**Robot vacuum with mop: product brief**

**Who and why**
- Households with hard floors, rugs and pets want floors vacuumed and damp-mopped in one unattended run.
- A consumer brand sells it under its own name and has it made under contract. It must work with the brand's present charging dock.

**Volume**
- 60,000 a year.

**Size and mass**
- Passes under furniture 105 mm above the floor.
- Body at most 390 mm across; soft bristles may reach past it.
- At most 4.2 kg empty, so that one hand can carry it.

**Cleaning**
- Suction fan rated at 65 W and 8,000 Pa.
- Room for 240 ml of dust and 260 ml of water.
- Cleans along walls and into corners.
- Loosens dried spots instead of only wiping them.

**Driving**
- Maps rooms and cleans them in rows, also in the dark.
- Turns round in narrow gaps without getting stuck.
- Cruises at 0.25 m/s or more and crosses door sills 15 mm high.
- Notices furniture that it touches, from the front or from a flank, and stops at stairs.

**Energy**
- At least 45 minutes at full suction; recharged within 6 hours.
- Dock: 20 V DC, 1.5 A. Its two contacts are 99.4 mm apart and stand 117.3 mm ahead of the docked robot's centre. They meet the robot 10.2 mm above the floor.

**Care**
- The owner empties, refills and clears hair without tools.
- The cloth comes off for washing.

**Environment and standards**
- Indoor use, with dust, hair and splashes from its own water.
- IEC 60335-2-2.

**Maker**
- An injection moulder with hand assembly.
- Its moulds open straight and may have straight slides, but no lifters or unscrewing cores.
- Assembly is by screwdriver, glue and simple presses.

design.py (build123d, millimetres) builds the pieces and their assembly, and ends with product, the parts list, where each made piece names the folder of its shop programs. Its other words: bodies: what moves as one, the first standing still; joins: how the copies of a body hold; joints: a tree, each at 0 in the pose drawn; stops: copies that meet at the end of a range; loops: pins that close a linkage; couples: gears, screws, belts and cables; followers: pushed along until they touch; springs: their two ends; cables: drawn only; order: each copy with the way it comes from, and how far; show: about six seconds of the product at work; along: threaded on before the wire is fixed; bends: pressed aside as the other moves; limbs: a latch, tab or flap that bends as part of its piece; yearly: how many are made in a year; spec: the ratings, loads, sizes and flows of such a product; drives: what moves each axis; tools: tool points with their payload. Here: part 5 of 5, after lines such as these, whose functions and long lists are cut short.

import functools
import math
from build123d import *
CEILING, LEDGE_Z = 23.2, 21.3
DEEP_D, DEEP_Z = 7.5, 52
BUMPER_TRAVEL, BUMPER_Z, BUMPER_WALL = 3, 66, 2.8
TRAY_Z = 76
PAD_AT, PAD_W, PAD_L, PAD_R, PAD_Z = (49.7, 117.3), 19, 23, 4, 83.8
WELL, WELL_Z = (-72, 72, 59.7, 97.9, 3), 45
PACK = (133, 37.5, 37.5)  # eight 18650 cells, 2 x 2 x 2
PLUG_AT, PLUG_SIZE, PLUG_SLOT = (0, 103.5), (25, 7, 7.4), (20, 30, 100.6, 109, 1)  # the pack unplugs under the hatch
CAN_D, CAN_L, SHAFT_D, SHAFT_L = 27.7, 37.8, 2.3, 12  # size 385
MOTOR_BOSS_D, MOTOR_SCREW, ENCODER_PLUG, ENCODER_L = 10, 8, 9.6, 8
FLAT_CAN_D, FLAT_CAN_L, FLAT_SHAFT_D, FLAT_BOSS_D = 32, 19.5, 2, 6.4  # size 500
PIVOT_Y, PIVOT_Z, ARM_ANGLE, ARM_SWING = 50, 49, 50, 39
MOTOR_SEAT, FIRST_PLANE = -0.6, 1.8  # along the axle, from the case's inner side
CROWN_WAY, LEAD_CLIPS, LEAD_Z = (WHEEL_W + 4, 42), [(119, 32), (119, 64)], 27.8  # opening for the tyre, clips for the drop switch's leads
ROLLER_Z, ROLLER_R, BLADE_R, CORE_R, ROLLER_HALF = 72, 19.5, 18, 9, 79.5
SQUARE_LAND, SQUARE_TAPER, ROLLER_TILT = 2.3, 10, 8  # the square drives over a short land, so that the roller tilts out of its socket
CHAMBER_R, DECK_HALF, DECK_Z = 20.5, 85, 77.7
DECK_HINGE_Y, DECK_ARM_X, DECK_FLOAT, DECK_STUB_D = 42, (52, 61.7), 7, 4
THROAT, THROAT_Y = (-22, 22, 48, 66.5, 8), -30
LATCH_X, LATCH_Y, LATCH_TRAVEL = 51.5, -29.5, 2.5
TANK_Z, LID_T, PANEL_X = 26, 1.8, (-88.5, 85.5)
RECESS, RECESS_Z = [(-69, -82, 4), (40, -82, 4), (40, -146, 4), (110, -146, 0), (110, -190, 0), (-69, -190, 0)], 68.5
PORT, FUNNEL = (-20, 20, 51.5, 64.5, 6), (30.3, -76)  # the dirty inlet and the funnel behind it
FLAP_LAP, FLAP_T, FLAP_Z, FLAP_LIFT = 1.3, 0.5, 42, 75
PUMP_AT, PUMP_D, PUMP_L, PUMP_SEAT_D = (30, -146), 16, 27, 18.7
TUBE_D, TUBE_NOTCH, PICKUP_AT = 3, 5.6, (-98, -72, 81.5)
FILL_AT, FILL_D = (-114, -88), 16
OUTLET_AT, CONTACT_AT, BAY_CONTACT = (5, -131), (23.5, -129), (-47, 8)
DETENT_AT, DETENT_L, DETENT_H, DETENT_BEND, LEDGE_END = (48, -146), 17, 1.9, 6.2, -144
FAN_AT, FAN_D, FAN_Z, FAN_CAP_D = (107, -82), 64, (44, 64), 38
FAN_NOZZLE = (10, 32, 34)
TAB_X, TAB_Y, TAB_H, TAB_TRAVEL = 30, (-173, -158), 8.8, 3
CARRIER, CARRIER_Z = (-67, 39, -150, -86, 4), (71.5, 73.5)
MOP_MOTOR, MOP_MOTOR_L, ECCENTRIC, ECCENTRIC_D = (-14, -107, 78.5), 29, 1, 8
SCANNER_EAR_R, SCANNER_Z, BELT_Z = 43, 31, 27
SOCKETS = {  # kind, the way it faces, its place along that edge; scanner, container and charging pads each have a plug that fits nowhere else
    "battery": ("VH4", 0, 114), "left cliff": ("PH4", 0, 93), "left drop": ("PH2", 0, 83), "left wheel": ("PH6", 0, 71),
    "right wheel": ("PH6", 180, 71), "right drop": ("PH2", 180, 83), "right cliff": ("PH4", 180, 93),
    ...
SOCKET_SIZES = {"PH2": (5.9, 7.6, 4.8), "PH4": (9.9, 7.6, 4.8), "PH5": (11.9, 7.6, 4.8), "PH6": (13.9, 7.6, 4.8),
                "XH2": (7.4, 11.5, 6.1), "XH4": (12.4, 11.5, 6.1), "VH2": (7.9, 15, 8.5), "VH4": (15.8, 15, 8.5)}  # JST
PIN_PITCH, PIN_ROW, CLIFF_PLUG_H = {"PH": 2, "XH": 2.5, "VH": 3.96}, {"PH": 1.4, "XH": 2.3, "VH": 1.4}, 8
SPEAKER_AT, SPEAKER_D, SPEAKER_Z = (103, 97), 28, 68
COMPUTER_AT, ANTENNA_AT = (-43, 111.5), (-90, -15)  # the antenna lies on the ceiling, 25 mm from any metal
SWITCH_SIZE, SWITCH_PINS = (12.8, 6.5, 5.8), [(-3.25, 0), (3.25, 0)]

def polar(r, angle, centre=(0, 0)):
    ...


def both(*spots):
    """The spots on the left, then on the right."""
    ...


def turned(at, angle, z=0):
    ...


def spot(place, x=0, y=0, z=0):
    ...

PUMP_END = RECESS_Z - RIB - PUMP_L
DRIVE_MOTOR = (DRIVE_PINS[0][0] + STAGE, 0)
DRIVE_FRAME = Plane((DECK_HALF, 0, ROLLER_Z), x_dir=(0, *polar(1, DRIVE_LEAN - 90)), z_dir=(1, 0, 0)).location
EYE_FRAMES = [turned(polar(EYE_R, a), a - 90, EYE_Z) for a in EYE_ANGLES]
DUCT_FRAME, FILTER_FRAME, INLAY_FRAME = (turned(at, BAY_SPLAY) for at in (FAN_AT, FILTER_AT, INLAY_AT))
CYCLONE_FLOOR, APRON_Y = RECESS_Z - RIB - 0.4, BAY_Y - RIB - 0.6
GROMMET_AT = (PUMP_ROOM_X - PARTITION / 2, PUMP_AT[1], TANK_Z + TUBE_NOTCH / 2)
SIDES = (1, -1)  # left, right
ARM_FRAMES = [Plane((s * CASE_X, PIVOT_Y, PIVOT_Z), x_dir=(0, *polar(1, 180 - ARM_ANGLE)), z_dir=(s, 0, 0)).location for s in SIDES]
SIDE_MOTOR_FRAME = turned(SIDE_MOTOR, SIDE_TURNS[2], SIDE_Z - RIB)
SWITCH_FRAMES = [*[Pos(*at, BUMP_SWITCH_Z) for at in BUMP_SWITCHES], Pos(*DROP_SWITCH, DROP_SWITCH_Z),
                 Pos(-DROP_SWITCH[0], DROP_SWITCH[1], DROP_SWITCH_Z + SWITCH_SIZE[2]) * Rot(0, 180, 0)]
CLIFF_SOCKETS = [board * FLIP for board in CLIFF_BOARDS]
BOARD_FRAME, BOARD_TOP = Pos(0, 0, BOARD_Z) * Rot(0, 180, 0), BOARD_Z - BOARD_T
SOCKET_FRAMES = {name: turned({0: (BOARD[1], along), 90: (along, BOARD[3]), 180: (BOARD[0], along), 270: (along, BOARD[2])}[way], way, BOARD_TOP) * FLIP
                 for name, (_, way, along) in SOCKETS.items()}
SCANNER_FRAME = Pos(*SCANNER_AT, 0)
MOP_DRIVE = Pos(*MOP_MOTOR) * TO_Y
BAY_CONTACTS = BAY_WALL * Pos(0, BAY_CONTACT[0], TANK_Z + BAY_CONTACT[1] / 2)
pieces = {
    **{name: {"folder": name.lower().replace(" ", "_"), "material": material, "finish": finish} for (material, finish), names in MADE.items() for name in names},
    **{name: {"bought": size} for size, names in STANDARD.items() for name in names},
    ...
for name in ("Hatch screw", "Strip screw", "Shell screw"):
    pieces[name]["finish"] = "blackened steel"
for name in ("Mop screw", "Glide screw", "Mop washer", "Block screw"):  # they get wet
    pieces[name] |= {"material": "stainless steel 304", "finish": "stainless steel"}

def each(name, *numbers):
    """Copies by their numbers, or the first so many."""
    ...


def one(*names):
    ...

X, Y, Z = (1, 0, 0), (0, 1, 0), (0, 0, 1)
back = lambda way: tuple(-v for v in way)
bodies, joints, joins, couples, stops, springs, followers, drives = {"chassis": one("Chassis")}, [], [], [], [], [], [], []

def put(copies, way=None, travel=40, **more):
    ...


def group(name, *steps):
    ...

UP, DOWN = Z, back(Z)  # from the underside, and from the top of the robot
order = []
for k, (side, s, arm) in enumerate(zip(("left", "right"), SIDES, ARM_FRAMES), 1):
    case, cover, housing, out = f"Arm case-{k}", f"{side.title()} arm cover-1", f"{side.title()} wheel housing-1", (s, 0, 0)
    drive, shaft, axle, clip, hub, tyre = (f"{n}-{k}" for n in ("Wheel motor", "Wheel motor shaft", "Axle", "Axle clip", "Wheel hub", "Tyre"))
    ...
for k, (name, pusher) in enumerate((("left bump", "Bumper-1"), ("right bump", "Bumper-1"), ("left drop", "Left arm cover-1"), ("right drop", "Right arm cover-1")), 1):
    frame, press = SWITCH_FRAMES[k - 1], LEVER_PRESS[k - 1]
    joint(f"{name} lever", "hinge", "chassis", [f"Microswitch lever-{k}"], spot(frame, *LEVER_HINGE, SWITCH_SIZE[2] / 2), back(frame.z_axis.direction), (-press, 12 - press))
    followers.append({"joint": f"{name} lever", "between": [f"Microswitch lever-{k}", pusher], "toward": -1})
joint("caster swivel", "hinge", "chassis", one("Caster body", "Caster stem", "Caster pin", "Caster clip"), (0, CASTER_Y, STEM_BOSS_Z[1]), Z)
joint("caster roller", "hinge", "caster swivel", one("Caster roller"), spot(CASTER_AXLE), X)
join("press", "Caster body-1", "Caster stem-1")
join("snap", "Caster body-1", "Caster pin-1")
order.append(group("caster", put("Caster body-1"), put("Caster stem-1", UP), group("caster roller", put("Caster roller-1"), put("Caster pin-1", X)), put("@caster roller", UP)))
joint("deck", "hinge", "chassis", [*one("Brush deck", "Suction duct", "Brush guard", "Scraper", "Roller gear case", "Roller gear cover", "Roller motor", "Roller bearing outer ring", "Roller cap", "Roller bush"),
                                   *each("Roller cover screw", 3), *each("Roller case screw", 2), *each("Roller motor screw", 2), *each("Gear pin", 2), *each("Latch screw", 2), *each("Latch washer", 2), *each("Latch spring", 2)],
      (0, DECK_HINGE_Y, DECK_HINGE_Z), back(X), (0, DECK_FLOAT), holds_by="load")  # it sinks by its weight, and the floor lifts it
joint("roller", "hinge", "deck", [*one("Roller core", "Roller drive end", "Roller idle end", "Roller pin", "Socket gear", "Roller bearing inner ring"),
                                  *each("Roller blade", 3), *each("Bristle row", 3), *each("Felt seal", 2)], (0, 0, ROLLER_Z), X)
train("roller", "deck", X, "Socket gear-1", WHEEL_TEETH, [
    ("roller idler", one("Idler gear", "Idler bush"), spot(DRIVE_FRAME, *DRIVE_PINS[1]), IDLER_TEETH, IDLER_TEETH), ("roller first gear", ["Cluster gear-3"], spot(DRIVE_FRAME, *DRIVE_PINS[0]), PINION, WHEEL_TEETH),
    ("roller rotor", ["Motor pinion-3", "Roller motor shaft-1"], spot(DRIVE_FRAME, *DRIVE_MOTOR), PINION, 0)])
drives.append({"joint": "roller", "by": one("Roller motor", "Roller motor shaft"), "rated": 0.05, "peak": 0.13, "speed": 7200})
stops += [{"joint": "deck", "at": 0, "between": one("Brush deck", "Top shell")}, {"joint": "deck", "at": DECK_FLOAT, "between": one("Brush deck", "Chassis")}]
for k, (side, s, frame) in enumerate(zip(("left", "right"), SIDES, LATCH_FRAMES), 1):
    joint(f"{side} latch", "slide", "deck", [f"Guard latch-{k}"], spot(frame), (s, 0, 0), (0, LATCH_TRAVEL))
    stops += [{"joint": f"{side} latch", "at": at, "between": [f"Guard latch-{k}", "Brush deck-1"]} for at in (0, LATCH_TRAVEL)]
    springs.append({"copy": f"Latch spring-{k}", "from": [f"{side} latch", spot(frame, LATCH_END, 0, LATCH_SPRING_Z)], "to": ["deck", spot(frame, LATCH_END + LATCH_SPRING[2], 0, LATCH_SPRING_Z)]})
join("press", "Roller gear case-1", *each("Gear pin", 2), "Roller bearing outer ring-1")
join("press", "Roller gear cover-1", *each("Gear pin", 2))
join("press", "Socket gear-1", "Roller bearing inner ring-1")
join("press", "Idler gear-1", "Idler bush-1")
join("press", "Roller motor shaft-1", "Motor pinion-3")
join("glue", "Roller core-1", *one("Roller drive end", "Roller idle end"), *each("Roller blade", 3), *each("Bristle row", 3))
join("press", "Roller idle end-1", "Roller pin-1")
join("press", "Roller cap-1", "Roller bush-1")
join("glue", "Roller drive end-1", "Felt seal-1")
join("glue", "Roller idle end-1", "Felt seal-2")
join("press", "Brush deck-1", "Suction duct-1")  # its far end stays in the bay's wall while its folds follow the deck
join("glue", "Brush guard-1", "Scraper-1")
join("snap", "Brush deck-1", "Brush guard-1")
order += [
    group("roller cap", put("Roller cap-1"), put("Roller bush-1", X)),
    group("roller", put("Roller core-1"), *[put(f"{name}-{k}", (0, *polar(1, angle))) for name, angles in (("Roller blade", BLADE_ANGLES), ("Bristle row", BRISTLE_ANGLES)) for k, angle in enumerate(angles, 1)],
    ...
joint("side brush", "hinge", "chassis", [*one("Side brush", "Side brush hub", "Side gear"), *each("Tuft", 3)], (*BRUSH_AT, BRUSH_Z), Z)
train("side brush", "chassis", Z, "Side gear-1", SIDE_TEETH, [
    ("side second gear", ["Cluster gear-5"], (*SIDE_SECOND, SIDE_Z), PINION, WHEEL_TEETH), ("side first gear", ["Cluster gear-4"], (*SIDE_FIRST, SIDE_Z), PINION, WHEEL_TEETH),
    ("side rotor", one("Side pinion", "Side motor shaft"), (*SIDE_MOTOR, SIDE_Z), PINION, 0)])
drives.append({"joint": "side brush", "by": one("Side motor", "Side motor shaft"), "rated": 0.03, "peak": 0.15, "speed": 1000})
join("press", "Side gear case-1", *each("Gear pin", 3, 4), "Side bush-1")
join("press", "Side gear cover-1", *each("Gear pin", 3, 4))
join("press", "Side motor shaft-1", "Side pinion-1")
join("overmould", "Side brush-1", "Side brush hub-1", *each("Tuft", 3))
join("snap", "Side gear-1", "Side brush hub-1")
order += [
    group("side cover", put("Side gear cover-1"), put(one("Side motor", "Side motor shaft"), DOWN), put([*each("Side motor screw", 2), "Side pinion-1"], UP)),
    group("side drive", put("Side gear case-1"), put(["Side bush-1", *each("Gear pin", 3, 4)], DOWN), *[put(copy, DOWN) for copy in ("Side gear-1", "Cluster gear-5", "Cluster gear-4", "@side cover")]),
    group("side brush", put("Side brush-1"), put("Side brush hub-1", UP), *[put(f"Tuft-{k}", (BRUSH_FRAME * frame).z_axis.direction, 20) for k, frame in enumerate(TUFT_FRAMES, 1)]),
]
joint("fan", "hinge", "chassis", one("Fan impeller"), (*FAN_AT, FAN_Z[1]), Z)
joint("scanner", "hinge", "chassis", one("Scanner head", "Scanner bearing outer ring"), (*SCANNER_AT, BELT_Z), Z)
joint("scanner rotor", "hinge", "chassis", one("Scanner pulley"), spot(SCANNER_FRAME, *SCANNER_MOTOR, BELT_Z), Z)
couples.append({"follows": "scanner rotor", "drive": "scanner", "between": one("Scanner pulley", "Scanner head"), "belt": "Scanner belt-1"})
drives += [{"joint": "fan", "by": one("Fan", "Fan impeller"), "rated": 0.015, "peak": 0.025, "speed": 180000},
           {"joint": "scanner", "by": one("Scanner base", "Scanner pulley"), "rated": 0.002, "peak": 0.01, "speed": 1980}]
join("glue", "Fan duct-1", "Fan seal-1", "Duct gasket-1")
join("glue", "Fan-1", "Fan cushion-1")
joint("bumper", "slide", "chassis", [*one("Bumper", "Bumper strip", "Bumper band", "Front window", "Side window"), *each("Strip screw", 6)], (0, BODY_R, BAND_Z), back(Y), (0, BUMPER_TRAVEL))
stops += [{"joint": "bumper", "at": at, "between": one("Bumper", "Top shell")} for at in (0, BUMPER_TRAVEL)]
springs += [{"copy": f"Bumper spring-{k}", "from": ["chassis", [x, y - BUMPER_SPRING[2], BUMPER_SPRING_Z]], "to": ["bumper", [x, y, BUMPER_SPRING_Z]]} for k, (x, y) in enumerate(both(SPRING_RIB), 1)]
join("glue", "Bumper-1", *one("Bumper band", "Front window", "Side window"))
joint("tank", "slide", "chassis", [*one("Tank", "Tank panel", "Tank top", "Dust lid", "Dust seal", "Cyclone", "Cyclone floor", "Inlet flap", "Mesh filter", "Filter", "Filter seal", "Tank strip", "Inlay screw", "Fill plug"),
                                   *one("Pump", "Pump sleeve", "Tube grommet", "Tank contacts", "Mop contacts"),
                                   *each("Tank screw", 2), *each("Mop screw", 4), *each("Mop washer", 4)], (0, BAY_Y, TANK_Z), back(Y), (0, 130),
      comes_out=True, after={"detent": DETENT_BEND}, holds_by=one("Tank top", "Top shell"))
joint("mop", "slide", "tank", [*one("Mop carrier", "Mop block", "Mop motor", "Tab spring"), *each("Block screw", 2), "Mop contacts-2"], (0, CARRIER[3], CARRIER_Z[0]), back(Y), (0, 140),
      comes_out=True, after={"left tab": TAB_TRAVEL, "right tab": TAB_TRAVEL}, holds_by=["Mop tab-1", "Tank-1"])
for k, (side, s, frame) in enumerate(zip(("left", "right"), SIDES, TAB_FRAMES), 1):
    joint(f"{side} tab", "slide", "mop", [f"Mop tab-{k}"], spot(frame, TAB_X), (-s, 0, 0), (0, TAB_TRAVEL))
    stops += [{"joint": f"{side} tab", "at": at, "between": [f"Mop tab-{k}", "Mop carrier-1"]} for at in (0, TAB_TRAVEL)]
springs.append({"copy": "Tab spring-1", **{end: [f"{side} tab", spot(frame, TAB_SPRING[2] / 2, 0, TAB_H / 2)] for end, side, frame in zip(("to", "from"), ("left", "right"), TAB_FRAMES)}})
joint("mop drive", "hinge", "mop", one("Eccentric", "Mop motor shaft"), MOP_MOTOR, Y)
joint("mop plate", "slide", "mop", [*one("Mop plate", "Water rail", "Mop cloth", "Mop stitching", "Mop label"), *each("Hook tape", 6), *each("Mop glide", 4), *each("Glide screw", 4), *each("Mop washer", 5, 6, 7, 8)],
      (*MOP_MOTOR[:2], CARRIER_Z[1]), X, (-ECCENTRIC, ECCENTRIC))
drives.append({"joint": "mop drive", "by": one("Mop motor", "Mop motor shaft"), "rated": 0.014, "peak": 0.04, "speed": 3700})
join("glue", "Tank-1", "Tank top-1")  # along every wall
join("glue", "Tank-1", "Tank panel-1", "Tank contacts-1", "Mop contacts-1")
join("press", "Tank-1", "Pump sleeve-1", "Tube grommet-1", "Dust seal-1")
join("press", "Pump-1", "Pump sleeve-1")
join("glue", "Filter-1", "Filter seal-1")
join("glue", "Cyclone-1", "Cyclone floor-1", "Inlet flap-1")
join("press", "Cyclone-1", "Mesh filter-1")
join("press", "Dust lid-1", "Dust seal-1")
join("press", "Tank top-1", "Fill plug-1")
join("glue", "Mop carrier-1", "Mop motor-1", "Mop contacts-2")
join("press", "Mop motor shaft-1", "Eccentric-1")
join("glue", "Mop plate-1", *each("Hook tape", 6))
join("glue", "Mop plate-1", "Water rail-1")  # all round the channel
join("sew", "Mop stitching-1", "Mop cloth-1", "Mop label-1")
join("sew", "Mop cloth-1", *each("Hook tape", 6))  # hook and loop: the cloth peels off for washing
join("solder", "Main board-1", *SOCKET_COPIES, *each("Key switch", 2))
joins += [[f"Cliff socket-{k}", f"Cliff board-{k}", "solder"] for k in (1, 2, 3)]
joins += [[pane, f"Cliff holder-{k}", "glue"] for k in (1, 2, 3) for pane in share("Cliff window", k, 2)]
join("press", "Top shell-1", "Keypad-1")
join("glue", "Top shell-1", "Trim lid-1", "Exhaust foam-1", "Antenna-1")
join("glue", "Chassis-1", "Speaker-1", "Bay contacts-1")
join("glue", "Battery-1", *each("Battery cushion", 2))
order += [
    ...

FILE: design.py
    group("fan duct", put("Fan duct-1"), put("Fan seal-1", UP), put("Duct gasket-1", back(X))),
    group("scanner", put(one("Scanner base", "Scanner head", "Scanner pulley", "Scanner bearing inner ring", "Scanner bearing outer ring")), put("Scanner belt-1", in_place="wound")),  # the endless belt is stretched on
    group("shell", put("Top shell-1"), put(one("Trim lid", "Scanner cap"), DOWN), put([*each("Cap screw", 3), "Keypad-1", "Antenna-1", *each("Bumper spring", 2), *each("Infrared sensor", 2)], UP, 60),
          put("Exhaust foam-1", back(X), 30), *[put([f"Microswitch-{k}", f"Microswitch lever-{k}"], UP) for k in (1, 2)], put(each("Keeper", 2), UP), put("@scanner", UP, 70), put("@fan duct", UP, 60),
          put(each("Switch screw", 2) + each("Trough screw", 2) + each("Sensor screw", 2) + each("Scanner screw", 4) + each("Duct screw", 2), UP, 60)),
    group("bumper", put("Bumper-1"), put(one("Front window", "Bumper band"), Y), put("Side window-1", back(X))),
    group("battery", put("Battery-1"), put(each("Battery cushion", 2), UP)),
    group("dust lid", put("Dust lid-1"), put("Dust seal-1", UP)),
    group("pump", put("Pump-1"), put("Pump sleeve-1", UP)),
    group("filter", put("Filter-1"), put("Filter seal-1", FILTER_FRAME.x_axis.direction)),
    group("cyclone", put("Cyclone-1"), put("Mesh filter-1", UP), put("Inlet flap-1", Y), put("Cyclone floor-1", UP)),
    group("tank", put("Tank-1"), put("@pump", DOWN, 70), put(one("Tube grommet", "Tank contacts", "Mop contacts"), DOWN, 70), put("Tank top-1", DOWN, 70), put("Tank panel-1", back(Y)),
          put("@cyclone", DOWN, 70), put("@filter", DOWN, 70), put("@dust lid", DOWN), put("Fill plug-1", DOWN), put([*one("Tank strip"), *each("Mop washer", 4)], UP), put([*one("Inlay screw"), *each("Tank screw", 2), *each("Mop screw", 4)], UP)),
    group("mop motor", put(one("Mop motor", "Mop motor shaft")), put("Eccentric-1", Y)),
    group("mop plate", put("Mop plate-1"), put("Water rail-1", UP)),
    group("mop", put("Mop carrier-1"), put("@mop motor", UP), put(["Mop contacts-2", *each("Mop glide", 4)], UP), put("@mop plate", UP), put(each("Mop washer", 5, 6, 7, 8), DOWN), put(each("Glide screw", 4), DOWN),
          put(each("Hook tape", 6), UP), put(each("Mop tab", 2), UP), put("Tab spring-1", UP), put("Mop block-1", UP), put(each("Block screw", 2), DOWN)),
    group("cloth", put("Mop cloth-1"), put("Mop stitching-1", in_place="threaded"), put("Mop label-1", X)),
    group("robot", put("Chassis-1"),
          *[put(f"@{name} {k}", DOWN, 60) for name in ("holder", "cliff") for k in (1, 2, 3)], put(each("Cliff screw", 3), DOWN),
          put(["@left arm"], DOWN, 110), put(["@right arm"], DOWN, 110), put("@left housing", DOWN), put("@right housing", DOWN), put(each("Housing screw", 6), DOWN), put(each("Arm spring", 2), DOWN),
          put("@caster", UP, 50), put("Caster clip-1", back(X), 15),
          put("@deck", DOWN, 80), put(each("Keeper", 3, 4), DOWN, 60), put(each("Keeper screw", 2), DOWN, 60), put("@side drive", DOWN, 70), put(each("Side drive screw", 3), DOWN),
          put("@fan", DOWN, 60), put(one("Speaker", "Bay contacts"), DOWN, 60), put("@board", DOWN), put(each("Board screw", 5), DOWN),
          put("@shell", DOWN, 80), put(each("Shell screw", 7), UP, 50), put("@bumper", DOWN, 70), put("Bumper strip-1", UP), put(each("Strip screw", 6), UP),
          put("@battery", UP, 50), put(["Battery plug-1", *each("Charging pad", 2)], UP), put("Battery hatch-1", UP), put(each("Hatch screw", 4), UP),
          put("@roller", turn={"at": (DECK_HALF + SQUARE_LAND / 2, 0, ROLLER_Z), "axis": Y, "angle": ROLLER_TILT}, path=[[-7, 0, 1], [0, 0, 60]]),  # as its owner takes it out
          put("@guard", UP, aside={f"Guard latch-{k}": [s * LATCH_TRAVEL, 0, 0] for k, s in enumerate(SIDES, 1)}), put("@side brush", UP),
          put("@tank", back(Y), 130)),
    put("@mop"), put("@robot", Y, 140, aside={f"Mop tab-{k}": [-s * TAB_TRAVEL, 0, 0] for k, s in enumerate(SIDES, 1)}), put("@cloth", UP),
]

# Supply rails
#   14.4 V  battery through a 10 A fuse and the main switch, a 45 A MOSFET, 7.5 A at most: fan 4.5 A (its own driver, PWM and tacho), roller 1 A,
#           wheels 0.6 A each (DRV8871, limited to 1 A, which is 0.6 N m), side brush 0.2 A, pump 0.12 A and mop motor 0.2 A (a MOSFET each, pulsed to 12 V);
#           shunts cut off the roller at 1.5 A, the side brush at 0.5 A and the mop at 0.4 A; side brush and bay have a 0.5 A resettable fuse each;
#           the pump's winding tells that the container is in
#   5 V     TPS5430, 1.2 A: scanner, voice amplifier and the two 3.3 V regulators
#   3.3 V   AMS1117, 0.2 A: controller, gyroscope, encoders, cliff, wall and dock sensors; a second, 0.4 A: the Linux module with Wi-Fi, which maps and plans
#   20 V    dock, 1.5 A, through the two pads and a 2 A fuse to a BQ24650, which charges the pack by itself, also when it is flat: 1.6 A, 16.8 V, with its thermistor;
#           while the robot is on, its own load hides the end of the charge, so the controller times it and switches the charger off
# The start key closes the main switch and the controller holds it; a long press or a low pack opens it, and then 40 uA flow.
# There is no stop button: the drop, bump and cliff inputs stop the drives, as does a knock on the scanner's cap, which the gyroscope's accelerometer feels; the pack has its own protection.
cables, HERE = [], Location()
COLOURS = ("red", "black", "white", "yellow", "blue", "green")


def cable(d, colour, start, finish, *way):
    """From one end to the other, each a (body, point, direction), by points on the first end's body."""
    points = [Vector(p) for p in (start[1], *way, finish[1])]
    heading = lambda a, b, c: tuple(((b - a).normalized() + (c - b).normalized()).normalized())
    between = [(start[0], tuple(b), heading(a, b, c)) for a, b, c in zip(points, points[1:], points[2:])]
    cables.append({"d": d, "finish": f"{colour} plastic", "through": [[body, [round(v, 2) for v in at], [round(v, 3) for v in to]] for body, at, to in (start, *between, finish)]})


def row(place, at, way, count=1, pitch=PIN_PITCH["PH"], along=Y, body="chassis"):
    """Wire ends side by side, in the coordinates of a placed piece."""
    direction = tuple(Vector(spot(place, *way)) - place.position)
    return [(body, spot(place, *(Vector(at) + Vector(along) * pitch * (k - (count - 1) / 2))), direction) for k in range(count)]


def plug(name):
    kind = SOCKETS[name][0]
    return row(SOCKET_FRAMES[name], (2, 0, SOCKET_SIZES[kind][2] / 2), X, int(kind[2]), PIN_PITCH[kind[:2]])


def harness(d, starts, finishes, *way):
    """Wires that run as a bundle by the same points."""
    path = [Vector(p) for p in (starts[0][1], *way, finishes[0][1])]
    across = [Plane(b, z_dir=c - a, x_dir=(c - a).cross(Vector(Z))) for a, b, c in zip(path, path[1:], path[2:])]
    for k, (start, finish) in enumerate(zip(starts, finishes)):
        offset = polar(0.52 * d / math.sin(math.pi / len(starts)), 90 + 360 * k / len(starts))
        cable(d, COLOURS[k], start, finish, *[plane.from_local_coords(offset) for plane in across])


terminals = lambda frame: row(frame, (-2.54, -5, SWITCH_SIZE[2] / 2), Y, 2, 5.08, X)
PAD_LEADS = both((PAD_AT[0] - PAD_W / 2 - 2, PAD_AT[1]))

pack_pins = lambda end: [pin for up in (-1.5, 1.5) for pin in row(Pos(*PLUG_AT, TRAY_Z), (end * PLUG_SIZE[0] / 2, 0, PLUG_SIZE[2] / 2 + up), back(X), 2, 3)]
harness(1.7, plug("battery"), pack_pins(1), (77, 108, 35), (68, 105, 46), (40, 105, 54), (27, 104.8, 68), (24, 104.6, 76.5))
harness(1.7, pack_pins(-1), row(HERE, (-PACK[0] / 2 - 2.6, WELL[3] - 7, TRAY_Z - 2), DOWN, 4, 1.8), (-30, 100.6, 78.8), (-58, 100, 78.8), (-68, 97.5, 79.6))
for start, colour, at, way in zip(plug("charge"), COLOURS, PAD_LEADS, ([(-13, 140, 39), (12, 135, 44), (34, 120, 56)], [(-22, 139.5, 40), (-35, 123, 56)])):
    cable(1.4, colour, start, *row(HERE, (*at, TRAY_Z), Z), *way, (*at, TRAY_Z - 7))
for k, (side, s, arm) in enumerate(zip(("left", "right"), SIDES, ARM_FRAMES)):
    encoder = row(arm, (-ENCODER_PLUG, 0, MOTOR_SEAT - CAN_L - ENCODER_L), Z, 6, body=f"{side} arm")
    harness(1, plug(f"{side} wheel"), encoder, (s * 73, 64, 33), (s * 66, 52, 35), (s * 68, 46, 44), (s * 76, 52, 46))
    harness(1, plug(f"{side} drop"), terminals(SWITCH_FRAMES[k + 2]), (s * 90, 79, 33), (s * 114, 76, 29.5), *[(s * x, y, LEAD_Z) for x, y in LEAD_CLIPS[::-1]], (s * 122.5, 26, 28.6))
harness(1, plug("left bump"), terminals(SWITCH_FRAMES[0]), (30, 140, 40), (40, 138, 54), (56, 122, 62), (74, 114, 54), (72, 118, 40), (68, 123, 31))
harness(1, plug("right bump"), terminals(SWITCH_FRAMES[1]), (-29, 140, 40), (-33, 146, 54), (-44, 143, 63), (-49, 138, 50), (-49, 136, 36), (-58, 129, 29), (-74, 125.5, 27))
for name, frame, way in zip(("left", "front", "right"), CLIFF_SOCKETS, ([(92, 93, 35), (128, 84, 38)], [(11, 142, 35), (6, 152, 39.5)], [(-90, 90, 39), (-122, 79, 42.5)])):
    harness(0.9, plug(f"{name} cliff"), row(frame, (0, 0, CLIFF_PLUG_H), back(Z), 4, along=X), *way)
harness(0.9, plug("dock"), row(EYE_FRAMES[0], (-4.5, -8, 5), Y, 4, 1, X), (-6, 141, 41), (4, 143, 51), (24, 147, 56), (40, 150, 51), (26, 149, 44), (2, 147, 41))
harness(0.9, plug("wall"), row(EYE_FRAMES[1], (4.5, -8, 5), Y, 4, 1, X), (-46, 49, 38), (-52, 44, 54), (-62, 36, 46), (-70, 50, 33), (-81, 72, 32.5), (-108, 78, 36))
harness(1, plug("scanner"), row(SCANNER_FRAME, (-8, 27.5, SCANNER_Z + 4.5), back(Y), 5, along=back(X)), (-14, 51, 40), (-20, 48, 56), (-34, 46, 66), (-42, 44, 56), (-28, 44, 45), (-12, 44, 39))
cable(1.1, "grey", *row(HERE, (COMPUTER_AT[0] - 14, COMPUTER_AT[1] - 7, BOARD_TOP - 3.6), back(Y)), *row(HERE, (ANTENNA_AT[0], ANTENNA_AT[1] + 13.2, CEILING + 0.8), back(Y)),
      (-62, 92, 29), (-70, 62, 31), (-82, 36, 34), (-88, 26, 58), (-92, 12, 50), (-90, 8, 28))
harness(1, plug("container"), row(BAY_CONTACTS, (4, 0, 0.5), back(X), 4, 3), (12, 42, 41), (34, 15, 42), (38, -20, 42), (63, -51, 46), (70.5, -80, 48), (74, -112, 48), (83, -125, 38))
harness(1.5, plug("fan"), row(turned(FAN_AT, 125), (FAN_D / 2, 0, sum(FAN_Z) / 2), back(X), 4, along=Z), (27, 42, 41), (37, 17, 43), (45, -18, 42), (72, -35, 48))
harness(1.5, plug("roller"), row(DRIVE_FRAME * Pos(*DRIVE_MOTOR, 0), (0, 0, -CAN_L - 3), Z, 2, 0.66 * CAN_D, X, "deck"),
        (48, 46, 40), (47, 45, 53), (40, 41, 56), (36, 33, 51))  # a loop lets the deck sink
harness(1, plug("side brush"), row(SIDE_MOTOR_FRAME, (0, -1.3, -FLAT_CAN_L - 2), Y, 2, 0.66 * FLAT_CAN_D, X), (-40, 139, 34), (-50, 133, 32), (-59, 125, 29.5), (-66, 116, 29.5))
harness(1, plug("speaker"), row(turned(SPEAKER_AT, 148, SPEAKER_Z), (SPEAKER_D / 2 - 1.2, 0, 0), Z, 2, 3), (43, 139, 38), (51, 131, 44), (72, 124, 48), (89, 107, 58))

# In the container: leads to the pump and the mop, and the pump's two tubes
tank_pins = row(BAY_CONTACTS, (-4, 0, 0), back(X), 4, 3, body="tank")
mop_pins = lambda lift, body: row(HERE, (*CONTACT_AT, CARRIER_Z[0] + lift), Z, 2, 4, body=body)
harness(1, tank_pins[:2], row(HERE, (PUMP_AT[0] + 3, PUMP_AT[1], PUMP_END - 1.5), Z, 2, 3, body="tank"), (46, -139, 30), (36, -145, 32))
harness(1, tank_pins[2:], mop_pins(-5, "tank"), (42, -128, 36), (26, -129, 54))
harness(1, mop_pins(5, "mop"), row(MOP_DRIVE, (0, 0, -MOP_MOTOR_L - 3), Z, 2, 6.8, X, "mop"), (18, -136, 81), (-6, -146, 79))
inlet, outlet = row(HERE, (PUMP_AT[0] - PUMP_D / 2 - 4, PUMP_AT[1], PUMP_END + 4), back(X), 2, 7, body="tank")
through = [(GROMMET_AT[0] + dx, *GROMMET_AT[1:]) for dx in (5, 0, -5)]
cable(TUBE_D, "clear", inlet, *row(HERE, PICKUP_AT, Z, body="tank"), *through, (-40, -141, 40), (-90, -127, 50), (-98, -92, 56), (*PICKUP_AT[:2], PICKUP_AT[2] - 10))
cable(TUBE_D, "clear", outlet, *row(HERE, (*OUTLET_AT, RECESS_Z - 8), Z, body="tank"))

product = {
    "name": "Robot vacuum with mop",
    "yearly": 60000,
    "pieces": pieces,
    "bodies": bodies,
    "joins": joins,
    "joints": joints,
    "stops": stops,
    "couples": couples,
    "loops": [{"between": ["mop plate", "mop drive"], "type": "slot", "at": spot(MOP_DRIVE, 0, ECCENTRIC, 5), "axis": Y, "along": Z}],
    "followers": followers,
    "limbs": [{"name": "detent", "of": "Tank top-1", "box": [[DETENT_AT[0] - 6, DETENT_AT[1] - 3, LEDGE_Z], [DETENT_AT[0] + 6, DETENT_AT[1] + DETENT_L - 1, TANK_Z + 0.5]],
               "at": [DETENT_AT[0], DETENT_AT[1] + DETENT_L - 1, TANK_Z - LID_T / 2], "axis": back(X), "range": [0, DETENT_BEND]},
              {"name": "flap", "of": "Inlet flap-1", "box": [[-FUNNEL[0], APRON_Y - 1, PORT[2] - 0.5], [FUNNEL[0], APRON_Y + 1, CYCLONE_FLOOR]], "at": [0, APRON_Y, PORT[2] - 0.5], "axis": X, "range": [0, FLAP_LIFT]}],
    "bends": [["Suction duct-1", other] for other in one("Chassis", "Top shell", "Tank", "Cyclone", "Inlet flap")],
    "springs": springs,
    "cables": cables,
    "drives": drives,
    "tools": [{"on": "Tank-1", "at": [*FILL_AT, DEEP_Z], "payload_kg": 0.26}],
    "order": order,
    "show": [
        {"move": {"left arm": ARM_SWING, "right arm": ARM_SWING, "deck": 0.6 * DECK_FLOAT, "flap": FLAP_LIFT, "scanner": 360, "fan": -720}, "seconds": 1},
        {"move": {"left wheel": 360, "right wheel": 360, "caster roller": 1050, "roller": 1080, "side brush": -600, "mop drive": 1800, "scanner": 1080, "fan": -2160}, "seconds": 2.2, "steady": True},
        {"move": {"bumper": BUMPER_TRAVEL}, "seconds": 0.3},
        {"move": {"bumper": 0, "left wheel": 540, "right wheel": 180, "caster swivel": 90, "caster roller": 1600, "roller": 1800, "side brush": -1080, "mop drive": 2880, "scanner": 1800, "fan": -3600},
         "seconds": 1.6, "steady": True},
        {"move": {"left arm": 0, "right arm": 0, "deck": 0, "flap": 0, "caster swivel": 0}, "seconds": 0.9},
    ],
    "spec": {"size": [350, 350, None], "grams": 3800, "volts": 14.4, "watts": 65,
             "loads": [{"joint": f"{side} wheel", "newton_metres": 0.6} for side in ("left", "right")],
             "flows": [{"of": "air", "in": [0, THROAT_Y + 2, (THROAT[2] + THROAT[3]) / 2], "out": [FAN_AT[0] + FAN_NOZZLE[2] - 1, FAN_AT[1] + sum(FAN_NOZZLE[:2]) / 2, sum(FAN_Z) / 2], "open": {"flap": FLAP_LIFT}}]},
}
